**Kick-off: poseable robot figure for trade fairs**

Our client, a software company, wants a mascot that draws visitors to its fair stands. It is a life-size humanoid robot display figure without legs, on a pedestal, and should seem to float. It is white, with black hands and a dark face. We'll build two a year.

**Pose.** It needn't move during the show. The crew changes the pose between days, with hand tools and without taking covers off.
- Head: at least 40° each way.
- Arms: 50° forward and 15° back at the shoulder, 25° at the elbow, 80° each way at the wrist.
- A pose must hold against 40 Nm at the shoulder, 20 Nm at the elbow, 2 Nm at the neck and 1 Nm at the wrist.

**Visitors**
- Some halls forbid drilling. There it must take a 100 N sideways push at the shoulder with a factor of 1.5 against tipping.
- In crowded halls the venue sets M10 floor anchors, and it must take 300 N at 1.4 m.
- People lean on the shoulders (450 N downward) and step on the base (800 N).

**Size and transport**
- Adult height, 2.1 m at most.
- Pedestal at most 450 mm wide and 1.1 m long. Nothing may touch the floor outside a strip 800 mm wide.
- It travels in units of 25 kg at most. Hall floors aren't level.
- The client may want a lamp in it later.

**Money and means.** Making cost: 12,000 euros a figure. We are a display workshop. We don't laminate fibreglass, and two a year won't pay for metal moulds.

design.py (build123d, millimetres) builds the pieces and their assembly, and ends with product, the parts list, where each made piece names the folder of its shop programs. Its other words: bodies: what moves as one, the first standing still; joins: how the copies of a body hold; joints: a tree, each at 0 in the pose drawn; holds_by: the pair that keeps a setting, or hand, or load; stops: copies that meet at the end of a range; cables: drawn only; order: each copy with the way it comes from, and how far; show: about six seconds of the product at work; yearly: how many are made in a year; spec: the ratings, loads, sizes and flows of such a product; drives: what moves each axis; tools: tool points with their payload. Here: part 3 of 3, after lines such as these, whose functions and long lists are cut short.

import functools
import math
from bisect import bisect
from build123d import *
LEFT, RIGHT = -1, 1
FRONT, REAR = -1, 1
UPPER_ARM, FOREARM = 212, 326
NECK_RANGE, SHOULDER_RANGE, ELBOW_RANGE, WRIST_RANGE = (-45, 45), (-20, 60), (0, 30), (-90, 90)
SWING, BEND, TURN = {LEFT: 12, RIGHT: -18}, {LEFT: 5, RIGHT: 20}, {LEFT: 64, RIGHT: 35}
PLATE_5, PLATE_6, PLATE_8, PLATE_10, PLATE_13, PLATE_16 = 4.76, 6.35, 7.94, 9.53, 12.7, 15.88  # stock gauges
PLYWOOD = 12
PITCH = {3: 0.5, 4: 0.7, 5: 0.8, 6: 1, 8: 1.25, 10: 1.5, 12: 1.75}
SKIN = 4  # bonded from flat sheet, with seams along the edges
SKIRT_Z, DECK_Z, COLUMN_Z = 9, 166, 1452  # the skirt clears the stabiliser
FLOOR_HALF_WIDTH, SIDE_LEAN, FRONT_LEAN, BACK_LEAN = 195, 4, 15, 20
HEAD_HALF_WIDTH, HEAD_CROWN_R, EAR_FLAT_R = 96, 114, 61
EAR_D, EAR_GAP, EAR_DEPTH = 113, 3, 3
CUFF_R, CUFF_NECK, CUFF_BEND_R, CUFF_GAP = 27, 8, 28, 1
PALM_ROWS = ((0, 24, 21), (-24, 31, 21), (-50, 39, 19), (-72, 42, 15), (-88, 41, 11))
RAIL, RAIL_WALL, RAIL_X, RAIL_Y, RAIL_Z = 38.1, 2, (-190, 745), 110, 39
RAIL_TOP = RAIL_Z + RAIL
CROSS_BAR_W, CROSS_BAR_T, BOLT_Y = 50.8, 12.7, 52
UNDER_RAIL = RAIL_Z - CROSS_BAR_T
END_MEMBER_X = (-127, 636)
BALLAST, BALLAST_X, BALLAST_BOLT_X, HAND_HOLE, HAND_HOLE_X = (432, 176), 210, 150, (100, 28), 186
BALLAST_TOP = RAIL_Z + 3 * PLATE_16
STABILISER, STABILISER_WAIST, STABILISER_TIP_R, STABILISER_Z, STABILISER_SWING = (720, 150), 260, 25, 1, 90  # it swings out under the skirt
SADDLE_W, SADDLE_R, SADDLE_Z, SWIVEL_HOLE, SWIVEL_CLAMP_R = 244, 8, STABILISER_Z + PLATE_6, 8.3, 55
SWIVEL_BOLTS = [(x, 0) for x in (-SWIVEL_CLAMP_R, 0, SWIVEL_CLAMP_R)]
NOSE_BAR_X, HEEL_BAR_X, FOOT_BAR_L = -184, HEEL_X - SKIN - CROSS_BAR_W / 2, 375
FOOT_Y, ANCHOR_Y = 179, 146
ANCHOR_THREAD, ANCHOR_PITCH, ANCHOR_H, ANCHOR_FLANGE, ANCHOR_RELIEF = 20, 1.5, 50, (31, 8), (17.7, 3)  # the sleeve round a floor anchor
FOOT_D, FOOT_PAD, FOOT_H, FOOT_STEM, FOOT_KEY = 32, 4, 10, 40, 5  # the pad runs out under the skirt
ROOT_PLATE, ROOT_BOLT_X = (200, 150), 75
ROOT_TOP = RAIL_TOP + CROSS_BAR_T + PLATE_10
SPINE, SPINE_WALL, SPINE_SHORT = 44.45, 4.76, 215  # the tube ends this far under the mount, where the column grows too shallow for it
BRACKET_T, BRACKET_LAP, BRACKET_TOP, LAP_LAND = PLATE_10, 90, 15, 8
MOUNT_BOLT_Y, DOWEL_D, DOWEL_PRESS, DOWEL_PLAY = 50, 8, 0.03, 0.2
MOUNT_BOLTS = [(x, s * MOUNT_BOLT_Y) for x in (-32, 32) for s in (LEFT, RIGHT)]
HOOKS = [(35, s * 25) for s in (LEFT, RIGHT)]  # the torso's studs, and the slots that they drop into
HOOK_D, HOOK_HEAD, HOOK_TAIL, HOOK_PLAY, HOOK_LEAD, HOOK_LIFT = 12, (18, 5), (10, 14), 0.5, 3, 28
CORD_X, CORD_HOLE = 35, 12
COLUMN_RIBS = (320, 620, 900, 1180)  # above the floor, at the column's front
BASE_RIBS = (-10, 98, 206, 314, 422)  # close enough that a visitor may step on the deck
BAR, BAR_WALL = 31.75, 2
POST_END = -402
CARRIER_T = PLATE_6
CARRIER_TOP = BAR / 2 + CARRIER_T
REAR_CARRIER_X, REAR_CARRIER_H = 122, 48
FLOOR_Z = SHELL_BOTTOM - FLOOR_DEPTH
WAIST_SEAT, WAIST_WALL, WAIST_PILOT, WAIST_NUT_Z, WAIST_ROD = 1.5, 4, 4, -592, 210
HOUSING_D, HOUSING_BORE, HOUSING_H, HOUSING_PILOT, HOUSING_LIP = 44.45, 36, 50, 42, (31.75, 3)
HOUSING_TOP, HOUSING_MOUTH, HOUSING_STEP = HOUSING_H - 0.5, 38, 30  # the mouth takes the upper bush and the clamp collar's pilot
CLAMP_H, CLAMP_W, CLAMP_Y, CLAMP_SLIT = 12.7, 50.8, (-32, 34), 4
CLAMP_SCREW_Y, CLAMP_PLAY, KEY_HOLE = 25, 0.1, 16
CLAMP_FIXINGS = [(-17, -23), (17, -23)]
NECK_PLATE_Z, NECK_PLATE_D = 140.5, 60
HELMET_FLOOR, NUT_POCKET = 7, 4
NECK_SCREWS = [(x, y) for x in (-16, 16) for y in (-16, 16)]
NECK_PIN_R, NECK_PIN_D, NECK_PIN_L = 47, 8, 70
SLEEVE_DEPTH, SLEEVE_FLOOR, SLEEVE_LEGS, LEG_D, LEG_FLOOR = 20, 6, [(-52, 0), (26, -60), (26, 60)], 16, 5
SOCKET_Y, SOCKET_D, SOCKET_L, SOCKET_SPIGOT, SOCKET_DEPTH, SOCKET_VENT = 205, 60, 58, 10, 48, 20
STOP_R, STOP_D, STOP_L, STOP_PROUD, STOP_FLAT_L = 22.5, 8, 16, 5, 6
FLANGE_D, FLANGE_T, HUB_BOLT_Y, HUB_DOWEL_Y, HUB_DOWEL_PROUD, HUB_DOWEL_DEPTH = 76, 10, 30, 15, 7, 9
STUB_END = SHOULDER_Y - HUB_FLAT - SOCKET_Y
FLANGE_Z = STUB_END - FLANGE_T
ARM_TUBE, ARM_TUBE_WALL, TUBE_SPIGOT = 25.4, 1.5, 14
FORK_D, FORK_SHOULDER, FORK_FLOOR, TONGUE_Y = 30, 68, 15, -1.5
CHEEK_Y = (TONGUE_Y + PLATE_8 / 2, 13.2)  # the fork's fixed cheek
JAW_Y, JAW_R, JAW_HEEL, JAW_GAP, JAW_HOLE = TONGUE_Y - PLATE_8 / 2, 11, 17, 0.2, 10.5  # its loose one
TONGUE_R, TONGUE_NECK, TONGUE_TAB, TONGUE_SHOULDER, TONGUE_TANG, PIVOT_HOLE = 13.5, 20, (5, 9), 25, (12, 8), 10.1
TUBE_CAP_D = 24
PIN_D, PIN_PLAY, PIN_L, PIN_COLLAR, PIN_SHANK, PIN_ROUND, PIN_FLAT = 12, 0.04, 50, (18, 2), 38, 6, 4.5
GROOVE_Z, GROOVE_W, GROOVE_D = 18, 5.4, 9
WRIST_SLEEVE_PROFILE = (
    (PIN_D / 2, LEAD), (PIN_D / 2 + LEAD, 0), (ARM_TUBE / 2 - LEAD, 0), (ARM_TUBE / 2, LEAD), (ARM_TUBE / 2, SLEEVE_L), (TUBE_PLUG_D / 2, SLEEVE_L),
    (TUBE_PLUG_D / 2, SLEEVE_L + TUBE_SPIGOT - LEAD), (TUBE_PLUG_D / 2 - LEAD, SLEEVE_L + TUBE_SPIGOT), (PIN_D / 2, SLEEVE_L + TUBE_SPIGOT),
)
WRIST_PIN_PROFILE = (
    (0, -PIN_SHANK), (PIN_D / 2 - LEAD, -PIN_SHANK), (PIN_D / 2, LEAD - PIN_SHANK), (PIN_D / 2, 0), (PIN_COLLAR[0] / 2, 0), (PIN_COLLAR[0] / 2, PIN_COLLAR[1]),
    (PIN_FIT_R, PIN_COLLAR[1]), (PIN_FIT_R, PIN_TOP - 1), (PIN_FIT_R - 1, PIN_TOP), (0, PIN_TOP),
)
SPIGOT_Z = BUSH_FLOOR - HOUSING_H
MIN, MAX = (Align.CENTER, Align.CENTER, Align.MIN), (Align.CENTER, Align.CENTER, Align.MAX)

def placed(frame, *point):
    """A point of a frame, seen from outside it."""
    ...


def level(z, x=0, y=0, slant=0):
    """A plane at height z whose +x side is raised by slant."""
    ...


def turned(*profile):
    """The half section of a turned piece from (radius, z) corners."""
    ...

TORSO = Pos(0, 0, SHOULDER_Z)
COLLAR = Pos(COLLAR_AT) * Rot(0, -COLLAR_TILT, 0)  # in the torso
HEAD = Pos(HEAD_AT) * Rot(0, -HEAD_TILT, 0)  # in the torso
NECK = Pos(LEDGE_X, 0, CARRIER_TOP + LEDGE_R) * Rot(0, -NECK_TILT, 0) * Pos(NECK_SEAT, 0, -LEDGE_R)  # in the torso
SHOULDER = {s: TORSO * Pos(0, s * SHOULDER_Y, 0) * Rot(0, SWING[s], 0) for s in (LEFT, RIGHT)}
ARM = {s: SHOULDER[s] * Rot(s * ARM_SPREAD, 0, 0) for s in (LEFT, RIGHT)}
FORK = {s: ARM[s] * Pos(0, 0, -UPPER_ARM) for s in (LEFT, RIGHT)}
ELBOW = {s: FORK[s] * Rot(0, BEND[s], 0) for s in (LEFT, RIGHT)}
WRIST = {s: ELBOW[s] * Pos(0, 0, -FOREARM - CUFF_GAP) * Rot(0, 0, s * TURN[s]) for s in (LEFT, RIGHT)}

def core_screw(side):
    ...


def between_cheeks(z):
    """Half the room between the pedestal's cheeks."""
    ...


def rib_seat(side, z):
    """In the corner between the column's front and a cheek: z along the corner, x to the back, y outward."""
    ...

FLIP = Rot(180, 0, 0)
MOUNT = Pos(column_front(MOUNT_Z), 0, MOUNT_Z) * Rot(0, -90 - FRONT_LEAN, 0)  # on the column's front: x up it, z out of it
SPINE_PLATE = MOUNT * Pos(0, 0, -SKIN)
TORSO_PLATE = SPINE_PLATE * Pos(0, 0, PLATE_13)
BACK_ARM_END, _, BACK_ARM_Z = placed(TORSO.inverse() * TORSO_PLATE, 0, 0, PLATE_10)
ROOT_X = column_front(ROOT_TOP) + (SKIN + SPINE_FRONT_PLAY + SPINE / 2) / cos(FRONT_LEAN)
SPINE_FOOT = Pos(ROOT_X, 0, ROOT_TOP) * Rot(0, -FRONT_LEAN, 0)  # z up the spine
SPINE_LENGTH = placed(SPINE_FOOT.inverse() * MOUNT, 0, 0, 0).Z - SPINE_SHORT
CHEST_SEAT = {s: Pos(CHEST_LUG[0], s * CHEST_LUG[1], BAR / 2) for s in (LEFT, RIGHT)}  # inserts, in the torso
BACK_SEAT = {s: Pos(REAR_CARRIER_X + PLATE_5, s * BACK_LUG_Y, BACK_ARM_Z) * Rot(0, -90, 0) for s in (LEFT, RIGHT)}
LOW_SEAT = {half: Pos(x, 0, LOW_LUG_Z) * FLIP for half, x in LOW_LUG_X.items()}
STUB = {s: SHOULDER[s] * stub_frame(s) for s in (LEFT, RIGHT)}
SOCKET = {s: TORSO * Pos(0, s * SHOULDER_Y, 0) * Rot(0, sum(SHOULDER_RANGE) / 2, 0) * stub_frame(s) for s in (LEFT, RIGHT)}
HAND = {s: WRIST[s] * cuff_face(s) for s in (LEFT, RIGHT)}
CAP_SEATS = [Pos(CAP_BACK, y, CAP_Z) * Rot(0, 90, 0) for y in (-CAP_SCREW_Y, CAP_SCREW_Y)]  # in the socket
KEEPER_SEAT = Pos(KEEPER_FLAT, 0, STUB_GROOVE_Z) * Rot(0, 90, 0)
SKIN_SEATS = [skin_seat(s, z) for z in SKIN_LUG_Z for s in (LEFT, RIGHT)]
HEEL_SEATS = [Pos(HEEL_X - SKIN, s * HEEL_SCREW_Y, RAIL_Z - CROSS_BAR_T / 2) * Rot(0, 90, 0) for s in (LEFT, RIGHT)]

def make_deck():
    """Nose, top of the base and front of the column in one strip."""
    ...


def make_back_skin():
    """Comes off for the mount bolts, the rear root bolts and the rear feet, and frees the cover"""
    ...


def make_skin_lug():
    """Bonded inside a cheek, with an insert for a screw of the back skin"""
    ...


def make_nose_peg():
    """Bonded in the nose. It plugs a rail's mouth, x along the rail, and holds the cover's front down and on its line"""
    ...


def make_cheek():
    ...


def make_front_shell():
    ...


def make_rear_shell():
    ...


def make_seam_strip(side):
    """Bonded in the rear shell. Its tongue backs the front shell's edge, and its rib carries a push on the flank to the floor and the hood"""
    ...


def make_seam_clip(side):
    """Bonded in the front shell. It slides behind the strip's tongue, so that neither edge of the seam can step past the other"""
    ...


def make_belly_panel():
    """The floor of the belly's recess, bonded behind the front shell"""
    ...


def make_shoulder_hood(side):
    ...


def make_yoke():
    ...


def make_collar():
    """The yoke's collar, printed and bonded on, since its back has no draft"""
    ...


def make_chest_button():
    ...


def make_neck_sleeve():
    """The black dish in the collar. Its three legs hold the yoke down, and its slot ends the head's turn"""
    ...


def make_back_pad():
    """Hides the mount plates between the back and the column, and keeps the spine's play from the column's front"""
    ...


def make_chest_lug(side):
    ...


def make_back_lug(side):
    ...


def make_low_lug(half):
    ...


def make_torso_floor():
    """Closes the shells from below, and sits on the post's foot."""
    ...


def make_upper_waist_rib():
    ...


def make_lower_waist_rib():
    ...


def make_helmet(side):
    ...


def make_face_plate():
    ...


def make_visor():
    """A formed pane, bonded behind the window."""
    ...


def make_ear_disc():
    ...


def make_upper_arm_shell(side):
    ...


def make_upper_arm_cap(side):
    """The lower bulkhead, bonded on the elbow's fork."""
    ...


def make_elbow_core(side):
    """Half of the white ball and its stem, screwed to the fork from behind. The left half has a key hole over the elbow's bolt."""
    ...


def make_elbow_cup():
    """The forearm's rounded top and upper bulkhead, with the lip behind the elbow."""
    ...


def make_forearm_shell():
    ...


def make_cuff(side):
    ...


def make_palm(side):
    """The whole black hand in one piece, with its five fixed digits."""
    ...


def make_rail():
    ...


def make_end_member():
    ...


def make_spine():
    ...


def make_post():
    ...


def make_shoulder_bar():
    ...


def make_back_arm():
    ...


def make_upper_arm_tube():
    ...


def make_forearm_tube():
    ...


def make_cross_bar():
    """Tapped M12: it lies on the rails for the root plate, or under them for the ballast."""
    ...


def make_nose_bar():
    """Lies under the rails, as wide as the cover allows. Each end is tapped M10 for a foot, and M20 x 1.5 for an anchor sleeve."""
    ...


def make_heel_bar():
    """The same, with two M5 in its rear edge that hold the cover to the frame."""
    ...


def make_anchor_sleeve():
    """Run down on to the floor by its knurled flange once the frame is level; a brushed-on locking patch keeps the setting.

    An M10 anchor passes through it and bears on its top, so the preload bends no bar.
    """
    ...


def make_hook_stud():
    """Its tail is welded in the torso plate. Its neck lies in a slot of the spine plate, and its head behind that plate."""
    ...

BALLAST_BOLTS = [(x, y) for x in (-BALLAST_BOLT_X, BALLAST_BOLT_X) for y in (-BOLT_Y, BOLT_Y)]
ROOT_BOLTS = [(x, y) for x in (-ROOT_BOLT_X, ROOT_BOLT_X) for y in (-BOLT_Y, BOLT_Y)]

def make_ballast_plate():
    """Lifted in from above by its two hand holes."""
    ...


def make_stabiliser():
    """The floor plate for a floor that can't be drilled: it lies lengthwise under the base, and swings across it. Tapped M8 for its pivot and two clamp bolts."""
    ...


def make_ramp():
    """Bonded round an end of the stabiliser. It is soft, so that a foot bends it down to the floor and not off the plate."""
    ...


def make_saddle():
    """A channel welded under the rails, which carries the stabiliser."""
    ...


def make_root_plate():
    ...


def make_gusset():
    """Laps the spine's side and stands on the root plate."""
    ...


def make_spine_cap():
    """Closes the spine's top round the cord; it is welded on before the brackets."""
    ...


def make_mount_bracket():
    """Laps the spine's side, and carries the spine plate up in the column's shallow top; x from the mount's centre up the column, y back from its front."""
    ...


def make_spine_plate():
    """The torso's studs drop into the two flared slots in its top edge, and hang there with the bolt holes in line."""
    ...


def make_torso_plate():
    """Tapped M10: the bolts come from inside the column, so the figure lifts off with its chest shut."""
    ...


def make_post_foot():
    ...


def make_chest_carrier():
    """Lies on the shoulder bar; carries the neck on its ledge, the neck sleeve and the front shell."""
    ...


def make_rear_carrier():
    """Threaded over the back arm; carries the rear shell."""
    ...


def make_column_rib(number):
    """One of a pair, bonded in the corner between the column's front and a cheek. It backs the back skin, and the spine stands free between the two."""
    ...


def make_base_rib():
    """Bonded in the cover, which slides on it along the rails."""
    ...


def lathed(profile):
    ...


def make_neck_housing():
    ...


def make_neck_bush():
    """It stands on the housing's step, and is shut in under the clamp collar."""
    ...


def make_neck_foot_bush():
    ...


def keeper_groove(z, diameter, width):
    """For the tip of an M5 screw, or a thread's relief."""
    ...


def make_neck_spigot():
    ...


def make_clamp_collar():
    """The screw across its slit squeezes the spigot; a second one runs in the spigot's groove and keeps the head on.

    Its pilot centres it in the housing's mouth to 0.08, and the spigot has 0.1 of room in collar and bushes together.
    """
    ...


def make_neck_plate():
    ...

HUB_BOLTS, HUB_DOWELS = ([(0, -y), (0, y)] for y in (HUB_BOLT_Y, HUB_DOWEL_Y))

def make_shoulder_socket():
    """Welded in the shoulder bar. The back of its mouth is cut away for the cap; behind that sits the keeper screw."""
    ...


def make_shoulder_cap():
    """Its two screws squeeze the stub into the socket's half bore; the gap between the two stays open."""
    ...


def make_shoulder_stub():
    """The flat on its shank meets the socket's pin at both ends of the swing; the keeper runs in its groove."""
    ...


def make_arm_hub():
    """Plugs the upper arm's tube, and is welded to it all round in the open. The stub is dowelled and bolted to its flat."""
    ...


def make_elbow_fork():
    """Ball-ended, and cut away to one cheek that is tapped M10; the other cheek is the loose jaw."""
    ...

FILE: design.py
def make_elbow_jaw():
    """Floats on the bolt, so that nothing bends when it squeezes the tongue; its heel lies against the fork's floor and keeps it from turning."""
    with BuildPart() as jaw:
        with BuildSketch():
            Circle(JAW_R)
            Rectangle(JAW_HEEL, FORK_FLOOR - JAW_GAP, align=(Align.CENTER, Align.MIN))
            Circle(JAW_HOLE / 2, mode=Mode.SUBTRACT)
        extrude(amount=PLATE_6)
    return jaw.part


def make_elbow_tongue():
    """Its two tabs meet the fork's floor at the ends of the range."""
    near, far = TONGUE_TAB
    with BuildPart() as tongue:
        with BuildSketch():
            Circle(TONGUE_R)
            Rectangle(TONGUE_NECK, TONGUE_SHOULDER, align=(Align.CENTER, Align.MAX))
            with Locations((0, -TONGUE_SHOULDER)):
                Rectangle(*TONGUE_TANG, align=(Align.CENTER, Align.MAX))
            for way, angle in zip((1, -1), ELBOW_RANGE):
                with Locations(Rot(0, 0, angle) * Pos(way * (near + far) / 2, FORK_FLOOR)):
                    Rectangle(far - near, 8, align=(Align.CENTER, Align.MAX))
        extrude(amount=PLATE_8)
        Hole(PIVOT_HOLE / 2)
    return tongue.part


def make_tube_cap():
    """Takes the tongue's tang, and is welded all round to the forearm's tube."""
    with BuildPart() as cap:
        with BuildSketch():
            Circle(TUBE_CAP_D / 2)
            with Locations((0, TONGUE_Y)):
                Rectangle(TONGUE_TANG[0] + 0.5, PLATE_8 + 0.5, mode=Mode.SUBTRACT)
        extrude(amount=PLATE_5)
    return cap.part


def make_wrist_sleeve():
    with BuildPart() as sleeve:
        revolve(turned(*WRIST_SLEEVE_PROFILE), Axis.Z)
        with Locations(Pos(0, 0, GROOVE_Z - PIN_COLLAR[1]) * Rot(0, 90, 0)):
            Cylinder(2.5, ARM_TUBE, align=MIN, mode=Mode.SUBTRACT)
    return sleeve.part


def make_wrist_pin():
    with BuildPart() as pin:
        revolve(turned(*WRIST_PIN_PROFILE), Axis.Z)
        revolve(keeper_groove(GROOVE_Z, GROOVE_D, GROOVE_W), Axis.Z, mode=Mode.SUBTRACT)
        with Locations((-PIN_FLAT, 0, -PIN_ROUND)):
            Box(PIN_D, PIN_D, PIN_SHANK, align=(Align.MAX, Align.CENTER, Align.MAX), mode=Mode.SUBTRACT)
    return pin.part


# ================================================================ Bought parts
WASHER = {5: (5.3, 10, 1), 8: (8.4, 16, 1.6), 10: (10.5, 20, 2), 12: (13, 24, 2.5)}  # ISO 7089
NUT = {4: (7, 3.2), 8: (13, 6.8)}  # ISO 4032


def screw(d, length, head, key):
    """The head, as (radius, z) corners, stands on z = 0."""
    top = head[-1][1]
    with BuildPart() as part:
        revolve(turned((0, -length), (0.38 * d, -length), (d / 2, 0.12 * d - length), (d / 2, min(head[0][1], 0)), *head, (0, top)), Axis.Z)
        with BuildSketch(level(top)):
            RegularPolygon(key / 2, 6, major_radius=False)
        extrude(amount=-0.5 * d, mode=Mode.SUBTRACT)
    return part.part


def make_cap_screw(d, length):
    r, key = {4: (3.5, 3), 5: (4.25, 4), 6: (5, 5), 8: (6.5, 6), 10: (8, 8), 12: (9, 10)}[d]
    return screw(d, length, [(r, 0), (r, 0.9 * d), (r - 0.1 * d, d)], key)


def make_button_screw(d, length):
    r, high, key = {5: (4.75, 2.75, 3), 10: (8.75, 5.5, 6)}[d]
    return screw(d, length, [(r, 0), (r, 0.15 * high), (0.91 * r, 0.4 * high), (0.4 * r, high)], key)


def make_core_screw():
    return screw(3, 8, [(1.5 + 0.01, -1.86), (3.36, 0)], 2)


def make_set_screw():
    return screw(5, 8, [(2.4, 0)], 2.5)


def make_washer(d):
    bore, outside, t = WASHER[d]
    return lathed([(bore / 2, 0), (outside / 2, 0), (outside / 2, t), (bore / 2, t)])


def make_nut(d):
    flats, high = NUT[d]
    with BuildPart() as nut:
        with BuildSketch():
            RegularPolygon(flats / 2, 6, major_radius=False)
            Circle(d / 2, mode=Mode.SUBTRACT)
        extrude(amount=high)
    return nut.part


def make_locknut():
    """ISO 7040 M8"""
    high = NUT[8][1]
    with BuildPart() as nut:
        add(make_nut(8))
        revolve(turned((4, high), (6.1, high), (5.2, high + 2.4), (4, high + 2.4)), Axis.Z)
    return nut.part


def make_dowel(d, length):
    c = d / 10
    return lathed([(0, 0), (d / 2 - c, 0), (d / 2, c), (d / 2, length - c), (d / 2 - c, length), (0, length)])


def make_insert(d, length):
    return lathed([(d / 2, 0), (d / 2, -length), (d / 2 + 0.5, -length), (d / 2 + 0.5, 0)])


def make_waist_rod():
    return lathed([(0, 0), (0, -WAIST_ROD), (3.4, -WAIST_ROD), (4, 0.6 - WAIST_ROD), (4, 0)])


def make_foot():
    """Turned from above by a key in its stem; a nylon patch keeps the setting."""
    top = FOOT_H + FOOT_STEM
    with BuildPart() as foot:
        revolve(turned((0, 0), (FOOT_D / 2, 0), (FOOT_D / 2, FOOT_PAD), (9, FOOT_PAD), (7, FOOT_H), (5, FOOT_H), (5, top), (0, top)), Axis.Z)
        with BuildSketch(level(top)):
            RegularPolygon(FOOT_KEY / 2, 6, major_radius=False)
        extrude(amount=-FOOT_KEY, mode=Mode.SUBTRACT)
    return foot.part


# ================================================================ Places
SIDES = (LEFT, RIGHT)
ALONG_X, ALONG_Y, ON_EDGE = Rot(0, 90, 0), Rot(-90, 0, 0), Rot(90, 0, 0)  # where a piece's z points: +x, +y, -y
ACROSS = Plane.YZ.location  # a plate across the figure
CROSS_BARS = [Pos(BALLAST_X + s * BALLAST_BOLT_X, 0, UNDER_RAIL) for s in (FRONT, REAR)] + [Pos(ROOT_X + s * ROOT_BOLT_X, 0, RAIL_TOP) for s in (FRONT, REAR)]
FEET = [Pos(x, s * FOOT_Y, 0) for x in (NOSE_BAR_X, HEEL_BAR_X) for s in SIDES]
ANCHORS = [Pos(x, s * ANCHOR_Y, 0) for x in (NOSE_BAR_X, HEEL_BAR_X) for s in SIDES]
SWIVEL = Pos(BALLAST_X, 0, STABILISER_Z)
SWIVEL_SEATS = [SWIVEL * Pos(x, y, 2 * PLATE_6) for x, y in SWIVEL_BOLTS]
RIB_SEATS = [[rib_seat(s, z) for s in SIDES] for z in COLUMN_RIBS]
HEEL_WASHERS = [seat * Pos(0, 0, SKIN) for seat in HEEL_SEATS]
BALLAST_SEATS = [Pos(BALLAST_X + x, y, BALLAST_TOP) for x, y in BALLAST_BOLTS]
ROOT_SEATS = [Pos(ROOT_X + x, y, ROOT_TOP) for x, y in ROOT_BOLTS]
MOUNT_SEATS = [SPINE_PLATE * Pos(x, y) * FLIP for x, y in MOUNT_BOLTS]
HUB_SEATS = [STUB[s] * Pos(x, y, FLANGE_Z) * FLIP for s in SIDES for x, y in HUB_BOLTS]
LUG_SEATS = [TORSO * seat for seat in (*CHEST_SEAT.values(), *BACK_SEAT.values(), *LOW_SEAT.values())]
SHELL_SEATS = [seat * Pos(0, 0, grip) for seat, grip in zip(LUG_SEATS, [CARRIER_T] * 2 + [PLATE_5] * 2 + [LEG_FLOOR] * 2)]
SLEEVE_SEATS = [TORSO * Pos(x, y, CARRIER_TOP + LEG_FLOOR) for x, y in SLEEVE_LEGS]
NECK_SEATS = [TORSO * NECK * Pos(x, y, NECK_PLATE_Z) * FLIP for x, y in NECK_SCREWS]


def copies(piece, places):
    return [place * piece for place in places]


def on_washers(seats, d):
    return [seat * Pos(0, 0, WASHER[d][2]) for seat in seats]


def both(frames, place=Pos()):
    return [frames[s] * place for s in SIDES]


if __name__ == "__main__":
    assembly = Compound(children=[
        *copies(make_rail(), [Pos(RAIL_X[0], s * RAIL_Y, RAIL_Z + RAIL / 2) * ALONG_X for s in SIDES]),  # Rail
        *copies(make_end_member(), [Pos(x, RAIL / 2 - RAIL_Y, RAIL_Z + RAIL / 2) * ALONG_Y for x in END_MEMBER_X]),  # End member
        *copies(make_cross_bar(), CROSS_BARS),  # Cross bar
        Pos(NOSE_BAR_X, 0, UNDER_RAIL) * make_nose_bar(),  # Nose bar-1
        Pos(HEEL_BAR_X, 0, UNDER_RAIL) * make_heel_bar(),  # Heel bar-1
        Pos(BALLAST_X, 0, SADDLE_Z) * make_saddle(),  # Saddle-1
        *copies(make_foot(), FEET),  # Levelling foot
        *copies(make_anchor_sleeve(), ANCHORS),  # Anchor sleeve
        SWIVEL * make_stabiliser(),  # Stabiliser-1
        *copies(make_ramp(), [SWIVEL, SWIVEL * Rot(0, 0, 180)]),  # Ramp
        *copies(make_washer(8), SWIVEL_SEATS),  # Swivel washer
        *copies(make_cap_screw(8, 14), on_washers(SWIVEL_SEATS, 8)),  # Swivel bolt
        *copies(make_ballast_plate(), [Pos(BALLAST_X, 0, RAIL_Z + k * PLATE_16) for k in range(3)]),  # Ballast plate
        *copies(make_cap_screw(12, 60), BALLAST_SEATS),  # Ballast bolt
        Pos(ROOT_X, 0, ROOT_TOP - PLATE_10) * make_root_plate(),  # Root plate-1
        *copies(make_washer(12), ROOT_SEATS),  # M12 washer
        *copies(make_cap_screw(12, 25), on_washers(ROOT_SEATS, 12)),  # Root bolt
        SPINE_FOOT * make_spine(),  # Spine-1
        SPINE_FOOT * Pos(0, 0, SPINE_LENGTH) * make_spine_cap(),  # Spine cap-1
        *copies(make_gusset(), [Pos(ROOT_X, y, ROOT_TOP) * ON_EDGE for y in (-SPINE / 2, SPINE / 2 + PLATE_6)]),  # Gusset
        SPINE_PLATE * make_spine_plate(),  # Spine plate-1
        *copies(make_mount_bracket(), [MOUNT * Pos(0, y, 0) * ALONG_Y for y in (-SPINE / 2 - BRACKET_T, SPINE / 2)]),  # Mount bracket
        *copies(make_base_rib(), [Pos(x, 0, RAIL_TOP) * ACROSS for x in BASE_RIBS]),  # Base rib
        *copies(make_column_rib(0), RIB_SEATS[0]),  # Column rib A
        *copies(make_column_rib(1), RIB_SEATS[1]),  # Column rib B
        *copies(make_column_rib(2), RIB_SEATS[2]),  # Column rib C
        *copies(make_column_rib(3), RIB_SEATS[3]),  # Column rib D
        Pos() * make_deck(),  # Deck-1
        Pos() * make_back_skin(),  # Back skin-1
        *copies(make_cheek(), [Pos(0, s * between_cheeks(0), 0) * Rot(90 + s * SIDE_LEAN, 0, 0) * Pos(0, 0, -SKIN * (s == RIGHT)) for s in SIDES]),  # Cheek
        *copies(make_nose_peg(), [Pos(RAIL_X[0], s * RAIL_Y, RAIL_Z + RAIL / 2) for s in SIDES]),  # Nose peg
        *copies(make_skin_lug(), SKIN_SEATS),  # Skin lug
        *copies(make_insert(5, 8), SKIN_SEATS),  # Skin insert
        *copies(make_washer(5), HEEL_WASHERS),  # Heel washer
        *copies(make_button_screw(5, 12), [seat * Pos(0, 0, SKIN) for seat in SKIN_SEATS] + on_washers(HEEL_WASHERS, 5)),  # Skin screw
        TORSO_PLATE * make_torso_plate(),  # Torso plate-1
        *copies(make_hook_stud(), [TORSO_PLATE * Pos(x, y) for x, y in HOOKS]),  # Hook stud
        *copies(make_washer(10), MOUNT_SEATS),  # M10 washer
        *copies(make_cap_screw(10, 25), on_washers(MOUNT_SEATS, 10)),  # Mount bolt
        TORSO * Pos(BAR / 2, 0, BACK_ARM_Z) * ALONG_X * make_back_arm(),  # Back arm-1
        TORSO * Pos(0, 0, POST_END) * make_post(),  # Post-1
        TORSO * Pos(0, 0, POST_END - PLATE_10) * make_post_foot(),  # Post foot-1
        TORSO * Pos(0, SOCKET_L - SOCKET_Y, 0) * ALONG_Y * make_shoulder_bar(),  # Shoulder bar-1
        TORSO * Pos(0, 0, BAR / 2) * make_chest_carrier(),  # Chest carrier-1
        TORSO * Pos(REAR_CARRIER_X, 0, BACK_ARM_Z) * ACROSS * make_rear_carrier(),  # Rear carrier-1
        *copies(make_shoulder_socket(), both(SOCKET)),  # Shoulder socket

        *copies(make_dowel(STOP_D, STOP_L), both(SOCKET, Pos(-STOP_R, 0, STOP_PROUD - STOP_L))),  # Shoulder stop pin
        *copies(make_shoulder_cap(), both(SOCKET)),  # Shoulder cap
        *copies(make_cap_screw(8, 40), [SOCKET[s] * seat for s in SIDES for seat in CAP_SEATS]),  # Shoulder bolt
        *copies(make_cap_screw(5, 12), both(SOCKET, KEEPER_SEAT)),  # Shoulder keeper screw
        TORSO * NECK * Pos(0, 0, -HOUSING_H) * make_neck_housing(),  # Neck housing-1
        TORSO * NECK * Pos(0, 0, -HOUSING_H) * make_neck_foot_bush(),  # Neck foot bush-1
        TORSO * NECK * Pos(0, 0, HOUSING_STEP - HOUSING_H) * make_neck_bush(),  # Neck bush-1
        TORSO * NECK * make_clamp_collar(),  # Clamp collar-1
        *copies(make_cap_screw(5, 20), [TORSO * NECK * Pos(x, y, CLAMP_H) for x, y in CLAMP_FIXINGS]),  # Collar screw
        TORSO * NECK * Pos(CLAMP_W / 2, CLAMP_SCREW_Y, CLAMP_H / 2) * ALONG_X * make_cap_screw(6, 45),  # Clamp screw-1
        TORSO * NECK * Pos(CLAMP_W / 2, 0, CLAMP_H / 2) * ALONG_X * make_cap_screw(5, 12),  # Keeper screw-1
        TORSO * make_front_shell(),  # Front shell-1
        TORSO * make_rear_shell(),  # Rear shell-1
        TORSO * make_seam_strip(LEFT),  # Left seam strip-1
        TORSO * make_seam_strip(RIGHT),  # Right seam strip-1
        TORSO * make_seam_clip(LEFT),  # Left seam clip-1
        TORSO * make_seam_clip(RIGHT),  # Right seam clip-1
        TORSO * make_belly_panel(),  # Belly panel-1
        TORSO * make_back_pad(),  # Back pad-1
        TORSO * make_torso_floor(),  # Torso floor-1
        TORSO * make_shoulder_hood(LEFT),  # Left shoulder hood-1
        TORSO * make_shoulder_hood(RIGHT),  # Right shoulder hood-1
        TORSO * make_chest_lug(LEFT),  # Left chest lug-1
        TORSO * make_chest_lug(RIGHT),  # Right chest lug-1
        TORSO * make_back_lug(LEFT),  # Left back lug-1
        TORSO * make_back_lug(RIGHT),  # Right back lug-1
        TORSO * make_low_lug(FRONT),  # Belly lug-1
        TORSO * make_low_lug(REAR),  # Loin lug-1
        *copies(make_insert(5, 8), LUG_SEATS),  # Lug insert
        *copies(make_washer(5), SHELL_SEATS + SLEEVE_SEATS),  # M5 washer
        *copies(make_cap_screw(5, 16), on_washers(SHELL_SEATS, 5)),  # Shell screw
        TORSO * COLLAR * make_yoke(),  # Yoke-1
        TORSO * COLLAR * make_collar(),  # Collar-1
        TORSO * make_chest_button(),  # Chest button-1
        TORSO * COLLAR * make_neck_sleeve(),  # Neck sleeve-1
        *copies(make_cap_screw(5, 12), on_washers(SLEEVE_SEATS, 5)),  # Sleeve screw
        TORSO * make_upper_waist_rib(),  # Upper waist rib-1
        TORSO * make_lower_waist_rib(),  # Lower waist rib-1
        TORSO * Pos(0, 0, POST_END + 4) * make_waist_rod(),  # Waist rod-1
        *copies(make_washer(8), [TORSO * Pos(0, 0, z) * FLIP for z in (FLOOR_Z + WAIST_SEAT, WAIST_NUT_Z)]),  # Waist washer
        *copies(make_locknut(), on_washers([TORSO * Pos(0, 0, z) * FLIP for z in (FLOOR_Z + WAIST_SEAT, WAIST_NUT_Z)], 8)),  # Waist nut
        TORSO * NECK * Pos(0, 0, SPIGOT_Z) * make_neck_spigot(),  # Neck spigot-1
        TORSO * NECK * Pos(0, 0, NECK_PLATE_Z) * make_neck_plate(),  # Neck plate-1
        TORSO * NECK * Pos(NECK_PIN_R, 0, NECK_PLATE_Z + PLATE_10 - NECK_PIN_L) * make_dowel(NECK_PIN_D, NECK_PIN_L),  # Neck stop pin-1
        *copies(make_nut(4), [seat * FLIP * Pos(0, 0, PLATE_10 + HELMET_FLOOR) for seat in NECK_SEATS]),  # Helmet nut
        *copies(make_cap_screw(4, 20), NECK_SEATS),  # Helmet screw
        TORSO * HEAD * make_helmet(LEFT),  # Left helmet half-1
        TORSO * HEAD * make_helmet(RIGHT),  # Right helmet half-1
        TORSO * HEAD * make_face_plate(),  # Face plate-1
        TORSO * HEAD * make_visor(),  # Visor-1
        *copies(make_ear_disc(), [TORSO * HEAD * Pos(0, s * (HEAD_HALF_WIDTH - EAR_DEPTH), 0) * Rot(-s * 90, 0, 0) for s in SIDES]),  # Ear disc
        *copies(make_shoulder_stub(), both(STUB)),  # Shoulder stub
        *copies(make_arm_hub(), [ARM[s] * Rot(0, 0, 90 - 90 * s) for s in SIDES]),  # Arm hub
        *copies(make_dowel(DOWEL_D, 20), [STUB[s] * Pos(x, y, STUB_END - HUB_DOWEL_PROUD) for s in SIDES for x, y in HUB_DOWELS]),  # Hub dowel
        *copies(make_washer(8), HUB_SEATS),  # Shoulder washer
        *copies(make_cap_screw(8, 25), on_washers(HUB_SEATS, 8)),  # Hub bolt
        *copies(make_upper_arm_tube(), both(FORK, Pos(0, 0, FORK_SHOULDER))),  # Upper arm tube
        *copies(make_elbow_fork(), both(FORK)),  # Elbow fork
        ARM[LEFT] * make_upper_arm_shell(LEFT),  # Left upper arm shell-1
        ARM[RIGHT] * make_upper_arm_shell(RIGHT),  # Right upper arm shell-1
        ARM[LEFT] * make_upper_arm_cap(LEFT),  # Left upper arm cap-1
        ARM[RIGHT] * make_upper_arm_cap(RIGHT),  # Right upper arm cap-1
        *copies(make_elbow_jaw(), both(FORK, Pos(0, JAW_Y, 0) * ON_EDGE)),  # Elbow jaw
        *copies(make_button_screw(10, 25), both(FORK, Pos(0, JAW_Y - PLATE_6, 0) * ON_EDGE)),  # Elbow bolt
        *copies(make_elbow_core(LEFT), both(FORK)),  # Elbow core left half
        *copies(make_elbow_core(RIGHT), both(FORK)),  # Elbow core right half
        *copies(make_core_screw(), [FORK[s] * core_screw(half) for s in SIDES for half in SIDES]),  # Core screw
        *copies(make_elbow_tongue(), both(ELBOW, Pos(0, CHEEK_Y[0], 0) * ON_EDGE)),  # Elbow tongue
        *copies(make_tube_cap(), both(ELBOW, Pos(0, 0, -TONGUE_SHOULDER - PLATE_5))),  # Tube cap
        *copies(make_forearm_tube(), both(ELBOW, Pos(0, 0, -TONGUE_SHOULDER - PLATE_5) * FLIP)),  # Forearm tube
        *copies(make_wrist_sleeve(), both(ELBOW, Pos(0, 0, PIN_COLLAR[1] - FOREARM - CUFF_GAP))),  # Wrist sleeve
        *copies(make_set_screw(), both(ELBOW, Pos(GROOVE_D / 2 + 8, 0, GROOVE_Z - FOREARM - CUFF_GAP) * ALONG_X)),  # Wrist set screw
        *copies(make_elbow_cup(), both(ELBOW)),  # Elbow cup
        *copies(make_forearm_shell(), both(ELBOW)),  # Forearm shell
        *copies(make_wrist_pin(), both(WRIST)),  # Wrist pin
        WRIST[LEFT] * make_cuff(LEFT),  # Left cuff-1
        WRIST[RIGHT] * make_cuff(RIGHT),  # Right cuff-1
        HAND[LEFT] * make_palm(LEFT),  # Left palm-1
        HAND[RIGHT] * make_palm(RIGHT),  # Right palm-1
    ])


# ================================================================ The product
NAME = {LEFT: "left", RIGHT: "right"}
UP, DOWN, FORWARD, BACKWARD = [0, 0, 1], [0, 0, -1], [-1, 0, 0], [1, 0, 0]
WHITE, BLACK, GREY = "#f3f1ec paint", "#141414 paint", "dark grey paint"
STEEL, STRONG_STEEL, ALUMINIUM = "mild steel S235", "structural steel S355", "aluminium 6061-T6"


def at(frame, *point):
    return [round(v, 3) for v in placed(frame, *(point or (0, 0, 0)))]


def way(frame, *vector):
    return [round(v, 6) for v in placed(frame, *vector) - frame.position]


def named(name, first, last=None):
    return [f"{name}-{k}" for k in range(first, (last or first) + 1)]


def own(name, side, count=1):
    """One side's copies of a piece that both sides share; the left ones come first."""
    return named(name, 1 + count * (side == RIGHT), count * (2 if side == RIGHT else 1))


def handed(name, side):
    return [f"{NAME[side].capitalize()} {name}-1"]


def made(material, finish, *names, **more):
    return {name: {"folder": name.lower().replace(" ", "_"), "material": material, "finish": finish, **more} for name in names}


def pair(*names):
    return [f"{NAME[s].capitalize()} {name}" for name in names for s in SIDES]


def joined(how, first, second):
    """Joins copy to copy down two lists; a list of one is joined to all of the other."""
    count = max(len(first), len(second))
    return [[a, b, how] for a, b in zip(first * (count // len(first)), second * (count // len(second)))]


def put(copies, source=None, travel=None):
    return {"put": copies, "from": source, "travel": travel} if source else {"put": copies}


def arm_bodies(s):
    upper = [own(name, s, count) for name, count in (
        ("Shoulder stub", 1), ("Arm hub", 1), ("Hub dowel", 2), ("Shoulder washer", 2), ("Hub bolt", 2), ("Upper arm tube", 1), ("Elbow fork", 1), ("Elbow jaw", 1),
        ("Elbow bolt", 1), ("Elbow core left half", 1), ("Elbow core right half", 1), ("Core screw", 2),
    )]
    fore = [own(name, s) for name in ("Elbow tongue", "Tube cap", "Forearm tube", "Wrist sleeve", "Wrist set screw", "Elbow cup", "Forearm shell")]
    return {
        f"{NAME[s]} upper arm": sum(upper, handed("upper arm shell", s) + handed("upper arm cap", s)),
        f"{NAME[s]} forearm": sum(fore, []),
        f"{NAME[s]} hand": own("Wrist pin", s) + handed("cuff", s) + handed("palm", s),
    }


def arm_joins(s):
    welds = [("Arm hub", "Upper arm tube"), ("Upper arm tube", "Elbow fork"), ("Elbow tongue", "Tube cap"), ("Tube cap", "Forearm tube"), ("Forearm tube", "Wrist sleeve")]
    bonds = [
        (handed("upper arm shell", s), own("Shoulder stub", s)), (handed("upper arm cap", s), own("Elbow fork", s)), (handed("upper arm cap", s), handed("upper arm shell", s)),
        (own("Elbow cup", s), own("Forearm tube", s)), (own("Forearm shell", s), own("Wrist sleeve", s)), (own("Forearm shell", s), own("Elbow cup", s)),
        (own("Wrist pin", s), handed("cuff", s) + handed("palm", s)), (handed("cuff", s), handed("palm", s)),
    ]
    return [
        *(join for a, b in welds for join in joined("weld", own(a, s), own(b, s))),
        *joined("press", own("Shoulder stop pin", s), own("Shoulder socket", s)),
        *joined("press", own("Hub dowel", s, 2), own("Arm hub", s)),
        *(join for a, b in bonds for join in joined("glue", a, b)),
    ]


def arm_joints(s):
    side = NAME[s]
    from_pose = lambda limits, pose: [limit - pose[s] for limit in limits]
    return [
        {"name": f"{side} shoulder", "type": "hinge", "on": "frame", "moves": f"{side} upper arm", "at": at(SHOULDER[s]), "axis": [0, 1, 0],
         "range": from_pose(SHOULDER_RANGE, SWING), "holds_by": own("Shoulder cap", s) + own("Shoulder stub", s)},
        {"name": f"{side} elbow", "type": "hinge", "on": f"{side} upper arm", "moves": f"{side} forearm", "at": at(FORK[s]), "axis": way(FORK[s], 0, 1, 0),
         "range": from_pose(ELBOW_RANGE, BEND), "holds_by": own("Elbow jaw", s) + own("Elbow tongue", s)},
        {"name": f"{side} wrist", "type": "hinge", "on": f"{side} forearm", "moves": f"{side} hand", "at": at(WRIST[s]), "axis": way(WRIST[s], 0, 0, s),
         "range": from_pose(WRIST_RANGE, TURN), "holds_by": own("Wrist set screw", s) + own("Wrist pin", s)},
    ]


def arm_stops(s):
    meetings = (own("Shoulder stub", s) + own("Shoulder stop pin", s), own("Elbow tongue", s) + own("Elbow fork", s), handed("cuff", s) + own("Forearm shell", s))
    return [{"joint": joint["name"], "at": end, "between": between} for joint, between in zip(arm_joints(s), meetings) for end in joint["range"]]


def arm_order(s):
    """Hand, forearm and upper arm are built on the bench and joined; the arm is pushed into its socket, and kept and clamped through the back."""
    side, outward, inward = NAME[s], [0, s, 0], [0, -s, 0]
    down_arm, down_forearm, up_forearm, across = way(ARM[s], 0, 0, -1), way(ELBOW[s], 0, 0, -1), way(ELBOW[s], 0, 0, 1), way(FORK[s], 0, -1, 0)
    hand = [put(own("Wrist pin", s)), put(handed("cuff", s), down_forearm, 45), put(handed("palm", s), down_forearm, 45)]
    forearm = [
        put(own("Tube cap", s)), put(own("Elbow tongue", s), up_forearm, 15), put(own("Forearm tube", s), down_forearm, 15), put(own("Wrist sleeve", s), down_forearm, 20),
        put(own("Elbow cup", s), down_forearm, 350), put(own("Forearm shell", s), down_forearm, 310),
    ]
    upper_arm = [
        put(own("Arm hub", s)), put(own("Upper arm tube", s), down_arm, 20), put(own("Elbow fork", s), down_arm, 20), put(own("Hub dowel", s, 2), inward, 20),
        put(handed("upper arm cap", s), down_arm, 90), put(handed("upper arm shell", s), way(ARM[s], 0, 0, 1), UPPER_ARM + 40),
        put(own("Shoulder stub", s), inward, 70), put(own("Shoulder washer", s, 2), inward, 130), put(own("Hub bolt", s, 2), inward, 150),
    ]
    arm = [
        put([f"@{side} upper arm"]), put([f"@{side} forearm"], down_forearm, 40), put(own("Elbow jaw", s), across, 15), put(own("Elbow bolt", s), across, 30),
        *({"put": own(f"Elbow core {NAME[half]} half", s), "path": [way(FORK[s], 0, half * 18, 0), way(FORK[s], -90, 0, 0)]} for half in SIDES),
        *(put([screw], way(FORK[s] * core_screw(half), 0, 0, 1), 60) for screw, half in zip(own("Core screw", s, 2), SIDES)),
        put([f"@{side} hand"], down_forearm, 60), put(own("Wrist set screw", s), way(ELBOW[s], 1, 0, 0), 35),
    ]
    groups = [{"group": f"{side} {name}", "steps": steps} for name, steps in (("hand", hand), ("forearm", forearm), ("upper arm", upper_arm), ("arm", arm))]
    return [*groups, put([f"@{side} arm"], outward, 130), put(own("Shoulder keeper screw", s), BEHIND_SOCKET, 130)]


def from_both_sides(copies, travel):
    """Copies that alternate left and right, each from its own side."""
    return [put(copies[s == RIGHT::2], [0, s, 0], travel) for s in SIDES]


def from_the_middle(copies, travel):
    """Copies that alternate left and right, each moved outward into its place."""
    return [put(copies[s == RIGHT::2], [0, -s, 0], travel) for s in SIDES]


OFF_MOUNT, BEHIND_MOUNT, UP_COLLAR, BEHIND_SOCKET = way(MOUNT, 0, 0, 1), way(MOUNT, 0, 0, -1), way(COLLAR, 0, 0, 1), way(SOCKET[RIGHT], 1, 0, 0)
UP_NECK, DOWN_NECK, BEHIND_NECK = way(NECK, 0, 0, 1), way(NECK, 0, 0, -1), way(NECK, 1, 0, 0)
COLUMN_RIB_COPIES = [copy for letter in "ABCD" for copy in named(f"Column rib {letter}", 1, 2)]
BASE_RIB_COPIES, NOSE_PEGS, BRACKETS, HOOK_STUDS = named("Base rib", 1, len(BASE_RIBS)), *(named(name, 1, 2) for name in ("Nose peg", "Mount bracket", "Hook stud"))
SWIVEL_WASHERS, SWIVEL_SCREWS = (named(name, 1, len(SWIVEL_BOLTS)) for name in ("Swivel washer", "Swivel bolt"))
SKIN_LUGS, SKIN_INSERTS, SKIN_SCREWS = (named(name, 1, len(SKIN_SEATS)) for name in ("Skin lug", "Skin insert", "Skin screw"))
HEEL_SCREWS = named("Skin screw", len(SKIN_SEATS) + 1, len(SKIN_SEATS + HEEL_SEATS))
UNDER_BARS = ["Nose bar-1", "Heel bar-1", "Saddle-1", *named("Cross bar", 1, 2)]
OFF_BACK = way(SKIN_SEATS[0], 0, 0, 1)
LUGS = [f"{name}-1" for name in (*pair("chest lug", "back lug"), "Belly lug", "Loin lug")]
HELMET, HOODS, STRIPS, CLIPS = ([f"{name}-1" for name in pair(kind)] for kind in ("helmet half", "shoulder hood", "seam strip", "seam clip"))

# It is set up in this order each time: base frame (21 kg; the other units weigh 13 at most), ballast plates, spine, cover, torso, back skin, arms, head.
# The frame is levelled from above, its stabiliser is swung out, clamped and packed, and in crowded halls the frame is anchored too, before the ballast goes in.
STAND_ORDER = [
    put(["Rail-1"]), put(named("End member", 1, 2), UP, 45), put(["Rail-2"], [0, 1, 0], 20), put(UNDER_BARS, DOWN, 20), put(named("Cross bar", 3, 4), UP, 20),
    put(named("Levelling foot", 1, 4), DOWN, 40), put(named("Anchor sleeve", 1, 4), DOWN, 40),
    {"group": "stabiliser", "steps": [put(["Stabiliser-1"]), put(["Ramp-1"], BACKWARD, 200), put(["Ramp-2"], FORWARD, 200)]},
    put(["@stabiliser"], DOWN, 20), put(SWIVEL_WASHERS, UP, 10), put(SWIVEL_SCREWS, UP, 20),
    *(put([plate], UP, 50) for plate in named("Ballast plate", 1, 3)), put(named("Ballast bolt", 1, 4), UP, 75),
    {"group": "spine", "steps": [
        put(["Root plate-1"]), put(["Spine-1"], UP, 20), *from_both_sides(named("Gusset", 1, 2), 60),
        put(["Spine cap-1"], UP, 20), *from_both_sides(BRACKETS, 20), put(["Spine plate-1"], OFF_MOUNT, 20),
    ]},
    put(["@spine"], UP, 30), put(named("M12 washer", 1, 4), UP, 10), put(named("Root bolt", 1, 4), UP, 30),
    {"group": "cover", "steps": [
        put(["Deck-1"]), put(BASE_RIB_COPIES, DOWN, 30), put(COLUMN_RIB_COPIES, BEHIND_MOUNT, 20), *from_both_sides(named("Cheek", 1, 2), 20),
        put(NOSE_PEGS, BACKWARD, 30), put(SKIN_LUGS, BACKWARD, 30), put(SKIN_INSERTS, OFF_BACK, 12),
    ]},
    put(["@cover"], FORWARD, 1000),
]
TORSO_ORDER = [
    {"group": "rear shell", "steps": [
        put(["Rear shell-1"]), put([*LUGS[2:4], "Loin lug-1"], FORWARD, 150), put(named("Lug insert", 3, 4), FORWARD, 12), put(["Lug insert-6"], DOWN, 12), put(["Back pad-1"], BACKWARD, 30),
        *from_the_middle(STRIPS, 20),
    ]},
    {"group": "front shell", "steps": [
        put(["Front shell-1"]), put(["Belly panel-1"], BACKWARD, 250), put([*LUGS[:2], "Belly lug-1"], BACKWARD, 200), put(named("Lug insert", 1, 2), UP, 12), put(["Lug insert-5"], DOWN, 12),
        *from_the_middle(CLIPS, 20),
    ]},
    {"group": "yoke", "steps": [put(["Yoke-1"]), put(["Collar-1"], UP_COLLAR, 90), put(["Chest button-1"], UP_COLLAR, 15), put(["Neck sleeve-1"], way(COLLAR, 0, 0, -1), 90)]},
    {"group": "torso", "steps": [
        put(["Post-1"]), put(["Post foot-1"], DOWN, 15), put(["Shoulder bar-1"], UP, 15), put(["Back arm-1"], BACKWARD, 15), put(["Rear carrier-1"], BACKWARD, 100), put(["Torso plate-1"], BACKWARD, 20),
        put(HOOK_STUDS, BEHIND_MOUNT, 20), put(["Chest carrier-1"], UP, 15), put(["Neck housing-1"], DOWN_NECK, 15), *from_both_sides(named("Shoulder socket", 1, 2), 15),
        *from_both_sides(named("Shoulder stop pin", 1, 2), 15), put(named("Shoulder cap", 1, 2), BEHIND_SOCKET, 30), put(named("Shoulder bolt", 1, 4), BEHIND_SOCKET, 45),
        put(["Neck foot bush-1"], UP_NECK, 55), put(["Neck bush-1"], UP_NECK, 20), put(["Clamp collar-1"], UP_NECK, 15),
        put(named("Collar screw", 1, 2), UP_NECK, 25), put(["Clamp screw-1"], BEHIND_NECK, 50),
        put(["@rear shell"], BACKWARD, 220), put(named("M5 washer", 3, 4), FORWARD, 15), put(named("Shell screw", 3, 4), FORWARD, 20), *from_both_sides(HOODS, 70),
        put(["@front shell"], FORWARD, 200), put(named("M5 washer", 1, 2), UP, 15), put(named("Shell screw", 1, 2), UP, 20),
        put(["Torso floor-1"], DOWN, 40), put(named("M5 washer", 5, 6), DOWN, 40), put(named("Shell screw", 5, 6), DOWN, 45),
        put(["Waist rod-1"], DOWN, 35), put(["Waist washer-1"], DOWN, 190), put(["Waist nut-1"], DOWN, 190),
        put(["Upper waist rib-1"], DOWN, 190), put(["Lower waist rib-1"], DOWN, 90), put(["Waist washer-2"], DOWN, 35), put(["Waist nut-2"], DOWN, 35),
        put(["@yoke"], UP, 150), put(named("M5 washer", 7, 9), UP, 130), put(named("Sleeve screw", 1, 3), UP, 130),
    ]},
    # The torso is lowered on to its studs, which carry it while the bolts are out
    {"put": ["@torso"], "path": [way(MOUNT, HOOK_LIFT, 0, 0), way(MOUNT, 0, 0, 70)]}, put(named("M10 washer", 1, 4), BEHIND_MOUNT, 70), put(named("Mount bolt", 1, 4), BEHIND_MOUNT, 90),
    {"put": ["Back skin-1"], "path": [way(MOUNT, 0, 0, -SKIN - 1), [150, 0, 0]]}, put(SKIN_SCREWS, OFF_BACK, 15), put(named("Heel washer", 1, 2), BACKWARD, 10), put(HEEL_SCREWS, BACKWARD, 15),
    *arm_order(LEFT), *arm_order(RIGHT),
]
HEAD_ORDER = [
    {"group": "face", "steps": [put(["Face plate-1"]), put(["Visor-1"], way(HEAD, 1, 0, 0), 40)]},
    {"group": "neck", "steps": [put(["Neck plate-1"]), put(["Neck spigot-1"], DOWN_NECK, 15), put(["Neck stop pin-1"], DOWN_NECK, 15)]},
    {"group": "head", "steps": [
        put(HELMET[:1]), put(HELMET[1:], [0, 1, 0], 15), {"put": named("Helmet nut", 1, 4), "path": [way(NECK, 0, 0, 30), way(HEAD, -150, 0, 0)]},
        put(["@face"], way(HEAD, -1, 0, 0), 20), *from_both_sides(named("Ear disc", 1, 2), 12),
        put(["@neck"], DOWN_NECK, 50), put(named("Helmet screw", 1, 4), DOWN_NECK, 50),
    ]},
    put(["@head"], UP_NECK, 170), put(["Keeper screw-1"], BEHIND_NECK, 130),
]

CORD = [
    (Pos(ROOT_X, 0, 0), (0, 0, RAIL_Z), UP), (SPINE_FOOT, (0, 0, 20), UP), (SPINE_FOOT, (0, 0, SPINE_LENGTH + 10), UP), (SPINE_PLATE, (BRACKET_TOP, 0, -15), [1, 0, 0]),
    (SPINE_PLATE, (CORD_X, 0, 0), UP), (TORSO_PLATE, (CORD_X, 0, PLATE_10 + 5), UP), (TORSO, (REAR_CARRIER_X, 0, BACK_ARM_Z + 32), FORWARD), (TORSO, (BAR, 0, BACK_ARM_Z + BAR / 2 + 2), FORWARD),
]
BOUGHT = {
    "Helmet nut": "ISO4032 M4", "Waist nut": "ISO7040 M8", "Waist rod": f"ROD M8x{WAIST_ROD}",
    "M12 washer": "ISO7089 M12", "M10 washer": "ISO7089 M10", "Shoulder washer": "ISO7089 M8", "Waist washer": "ISO7089 M8", "M5 washer": "ISO7089 M5",
    "Heel washer": "ISO7089 M5", "Swivel washer": "ISO7089 M8", "Swivel bolt": "ISO4762 M8x14",
    "Ballast bolt": "ISO4762 M12x60", "Root bolt": "ISO4762 M12x25", "Mount bolt": "ISO4762 M10x25", "Shoulder bolt": "ISO4762 M8x40", "Hub bolt": "ISO4762 M8x25",
    "Clamp screw": "ISO4762 M6x45", "Shoulder keeper screw": "ISO4762 M5x12", "Skin screw": "ISO7380 M5x12", "Skin insert": "INSERT M5x8",
    "Collar screw": "ISO4762 M5x20", "Shell screw": "ISO4762 M5x16", "Sleeve screw": "ISO4762 M5x12", "Keeper screw": "ISO4762 M5x12", "Helmet screw": "ISO4762 M4x20",
    "Elbow bolt": "ISO7380 M10x25", "Core screw": "ISO10642 M3x8", "Wrist set screw": "ISO4026 M5x8",
    "Hub dowel": "ISO2338 8x20", "Shoulder stop pin": "ISO2338 8x16", "Neck stop pin": "ISO2338 8x70", "Lug insert": "INSERT M5x8",
}


def tapped(d, depth, *places, pitch=None):
    return [{"male": False, "d": d, "pitch": pitch or PITCH[d], "from": [x, y, depth], "to": [x, y, 0]} for x, y in places]


FOOT_BAR_THREADS = tapped(10, CROSS_BAR_T, (0, -FOOT_Y), (0, FOOT_Y)) + tapped(ANCHOR_THREAD, CROSS_BAR_T, (0, -ANCHOR_Y), (0, ANCHOR_Y), pitch=ANCHOR_PITCH)

product = {
    "name": "Humanoid display figure on a leaning column",
    "yearly": 2,
    "pieces": {
        **made(STEEL, GREY, "Rail", "End member", "Cross bar", "Saddle", "Ballast plate", "Root plate", "Spine", "Spine cap", "Gusset", "Mount bracket", "Spine plate"),
        **made(STRONG_STEEL, GREY, "Stabiliser", threads=tapped(8, PLATE_6, *SWIVEL_BOLTS)),
        **made("rubber (TPU)", "dark grey plastic", "Ramp"),
        **made(STEEL, "blackened steel", "Anchor sleeve", threads=[{"male": True, "d": ANCHOR_THREAD, "pitch": ANCHOR_PITCH, "from": [0, 0, ANCHOR_H], "to": [0, 0, ANCHOR_FLANGE[1] + ANCHOR_RELIEF[1]]}]),
        **made(STEEL, GREY, "Torso plate", "Hook stud", "Back arm", "Post", "Shoulder bar", "Chest carrier", "Rear carrier", "Shoulder socket", "Neck housing"),
        **made(STEEL, "blackened steel", "Shoulder cap", "Shoulder stub", "Arm hub", "Upper arm tube", "Elbow jaw", "Tube cap", "Forearm tube", "Wrist sleeve", "Wrist pin"),
        **made(STRONG_STEEL, "blackened steel", "Elbow fork", "Elbow tongue"),
        **made(STEEL, GREY, "Nose bar", "Heel bar", threads=FOOT_BAR_THREADS),
        **made(STEEL, GREY, "Post foot", threads=tapped(8, PLATE_10, (0, 0))),
        **made(ALUMINIUM, "aluminium", "Clamp collar", "Neck plate"),
        **made(ALUMINIUM, WHITE, "Neck spigot"),
        **made("acetal (POM)", "white plastic", "Neck foot bush", "Neck bush"),
        **made("plywood", "plywood", "Base rib", *(f"Column rib {letter}" for letter in "ABCD")),
        **made("ABS", WHITE, "Deck", "Back skin", "Cheek", "Front shell", "Rear shell", "Belly panel", "Yoke"),
        **made("acrylic", "#0c0c0e plastic", "Visor"),
        **made("resin", WHITE, *pair("shoulder hood", "helmet half"), "Collar", "Chest button", "Back pad", "Torso floor", "Upper waist rib", "Lower waist rib", "Face plate", "Ear disc"),
        **made("resin", BLACK, "Neck sleeve"),
        **made("PA12", WHITE, *pair("upper arm shell", "upper arm cap", "cuff"), "Elbow core left half", "Elbow core right half", "Elbow cup", "Forearm shell"),
        **made("PA12", BLACK, *pair("palm")),
        **made("PA12", "white plastic", *pair("chest lug", "back lug", "seam strip", "seam clip"), "Belly lug", "Loin lug", "Skin lug", "Nose peg"),
        **{name: {"bought": size} for name, size in BOUGHT.items()},
        "Levelling foot": {
            "bought": f"levelling foot M10 x {FOOT_STEM}, {FOOT_D} across, rigid, rubber-faced, with hexagon socket and locking patch",
            "finish": "blackened steel", "material": "steel", "grams": 50,
            "threads": [{"male": True, "d": 10, "pitch": PITCH[10], "from": [0, 0, FOOT_H + FOOT_STEM], "to": [0, 0, FOOT_H]}],
        },
    },
    "drives": [],  # it has no motors: each axis is posed by hand and locked
    "bodies": {
        "frame": ["Rail-1"],
        "stabiliser": ["Stabiliser-1", *named("Ramp", 1, 2), *SWIVEL_WASHERS, *SWIVEL_SCREWS],
        "head": ["Neck spigot-1", "Neck plate-1", "Neck stop pin-1", *named("Helmet nut", 1, 4), *named("Helmet screw", 1, 4), *HELMET, "Face plate-1", "Visor-1", *named("Ear disc", 1, 2)],
        **arm_bodies(LEFT),
        **arm_bodies(RIGHT),
    },
    # Welds are MIG fillets, made before any plastic goes on; those on the forearm's tube are dressed flush.
    # The glue is a two-part acrylic, and an elastic polyurethane on the ramps. Lugs, base ribs, nose pegs, hoods and neck sleeve are bonded with the shells and skins held in place on the frame.
    "joins": [
        *(join for rail in named("Rail", 1, 2) for join in joined("weld", [rail], named("End member", 1, 2) + named("Cross bar", 3, 4) + UNDER_BARS)),
        *joined("weld", ["Spine-1"], ["Root plate-1", "Spine cap-1", *named("Gusset", 1, 2), *BRACKETS]),
        *joined("weld", ["Spine plate-1"], BRACKETS),
        *joined("weld", ["Torso plate-1"], HOOK_STUDS),
        *joined("weld", ["Root plate-1"], named("Gusset", 1, 2)),
        *joined("weld", ["Post-1"], ["Post foot-1", "Shoulder bar-1", "Back arm-1"]),
        *joined("weld", ["Back arm-1"], ["Torso plate-1", "Rear carrier-1"]),
        *joined("weld", ["Shoulder bar-1"], ["Chest carrier-1", *named("Shoulder socket", 1, 2)]),
        ["Chest carrier-1", "Neck housing-1", "weld"],
        *joined("press", ["Neck housing-1"], ["Neck foot bush-1", "Neck bush-1"]),
        *joined("press", ["Neck plate-1"], ["Neck spigot-1", "Neck stop pin-1"]),
        *joined("press", LUGS + SKIN_LUGS, named("Lug insert", 1, 6) + SKIN_INSERTS),  # knurled, and melted into the nylon with an iron
        *joined("glue", ["Stabiliser-1"], named("Ramp", 1, 2)),
        *joined("glue", ["Deck-1"], BASE_RIB_COPIES + COLUMN_RIB_COPIES + NOSE_PEGS),
        *(join for cheek in named("Cheek", 1, 2) for join in joined("glue", [cheek], ["Deck-1", *BASE_RIB_COPIES])),
        *joined("glue", named("Cheek", 1, 2), SKIN_LUGS + COLUMN_RIB_COPIES),
        *(join for rail in named("Rail", 1, 2) for join in joined("rests", BASE_RIB_COPIES, [rail])),
        *joined("glue", ["Front shell-1"], ["Belly panel-1", *LUGS[:2], *CLIPS]),
        ["Belly panel-1", "Belly lug-1", "glue"],
        *joined("glue", ["Rear shell-1"], [*LUGS[2:4], "Loin lug-1", "Back pad-1", *HOODS, *STRIPS]),
        *joined("glue", ["Yoke-1"], ["Collar-1", "Chest button-1"]),
        ["Collar-1", "Neck sleeve-1", "glue"],
        [*HELMET, "glue"],
        *joined("glue", ["Face plate-1"], [*HELMET, "Visor-1"]),
        *joined("glue", HELMET, named("Ear disc", 1, 2) + named("Helmet nut", 1, 4)),
        *arm_joins(LEFT),
        *arm_joins(RIGHT),
    ],
    # Each axis is slackened, set and tightened again: neck and shoulders with a long hexagon bit through the key ways in the back, and elbows through the hole in the ball.
    # With a friction of 0.15, against its load and its rating:
    #   neck      M6 across the collar's slit at 5 Nm    holds 25 Nm   rated 2 Nm
    #   shoulder  two M8 through the cap at 16 Nm        holds 75 Nm   7 Nm with the arm level, rated 40 Nm; the arm's tube yields at 150
    #   elbow     M10 at 24 Nm, on two faces             holds 30 Nm   3 Nm with the forearm level, rated 20 Nm
    #   wrist     M5 set screw at 3 Nm                   holds 4.7 Nm  rated 1 Nm
    # These screws have a locking patch; so have the keepers. The hub bolts take 25 Nm, and hold 140 Nm besides their dowels.
    # The waist nuts take 2 Nm: 1.3 kN, which is 10 MPa under a washer and 3 MPa in a pillar. What stays shut goes in with thread locker.
    "joints": [
        {"name": "neck", "type": "hinge", "on": "frame", "moves": "head", "at": at(TORSO * NECK), "axis": UP_NECK, "range": list(NECK_RANGE), "holds_by": ["Clamp collar-1", "Neck spigot-1"]},
        *arm_joints(LEFT),
        *arm_joints(RIGHT),
        # Its three M8 have a locking patch too, and are slackened for the swing; at 16 Nm the outer two hold 165 Nm, a kick of 450 N at the tip
        {"name": "stabiliser", "type": "hinge", "on": "frame", "moves": "stabiliser", "at": at(SWIVEL), "axis": UP, "range": [0, STABILISER_SWING], "holds_by": ["Saddle-1", "Stabiliser-1"]},
    ],
    "stops": [
        *({"joint": "neck", "at": end, "between": ["Neck stop pin-1", "Neck sleeve-1"]} for end in NECK_RANGE), *arm_stops(LEFT), *arm_stops(RIGHT),
        *({"joint": "stabiliser", "at": end, "between": ["Swivel bolt-1", "Saddle-1"]} for end in (0, STABILISER_SWING)),
    ],
    # No supply, motor or sensor is fitted; a draw cord, tied off at both ends, runs up the spine into the chest for wiring it later
    "cables": [{"d": 3, "finish": "white plastic", "through": [["frame", at(frame, *point), way(frame, *along)] for frame, point, along in CORD]}],
    "tools": [{"on": handed("palm", s)[0], "at": at(HAND[s], 0, 0, PALM_ROWS[-1][0]), "payload_kg": 0} for s in SIDES],
    "order": [*STAND_ORDER, *TORSO_ORDER, *HEAD_ORDER],
    "show": [
        {"move": {"neck": 35, "left shoulder": 42, "left elbow": 22}, "seconds": 1.5},
        {"move": {"left wrist": -120, "right shoulder": 60, "right elbow": 8}, "seconds": 1.5},
        {"move": {"neck": -35, "right wrist": -100, "left shoulder": -10, "left elbow": 0}, "seconds": 1.5},
        {"move": {"neck": 0, **{f"{NAME[s]} {joint}": 0 for s in SIDES for joint in ("shoulder", "elbow", "wrist")}}, "seconds": 1.5},
    ],
    # The anchors are set at 25 to 45 Nm. Their 22 kN go down the sleeves to the floor, at 150 MPa in a sleeve's relief, and past the bars and feet.
    "spec": {
        "grams": 80000,
        "loads": [
            {"on": "Shoulder bar-1", "newtons": 100, "way": [0, 1, 0], "at": at(TORSO)},  # a visitor's push
            {"on": "Shoulder bar-1", "newtons": 450, "way": DOWN, "at": at(TORSO)},
            {"on": "Deck-1", "newtons": 800, "way": DOWN, "at": [(BASE_RIBS[1] + PLYWOOD + BASE_RIBS[2]) / 2, 0, DECK_Z]},  # a visitor steps on the base
            {"joint": "neck", "newton_metres": 2},
            *({"joint": f"{NAME[s]} {joint}", "newton_metres": torque} for s in SIDES for joint, torque in (("shoulder", 40), ("elbow", 20), ("wrist", 1))),
        ],
    },
}
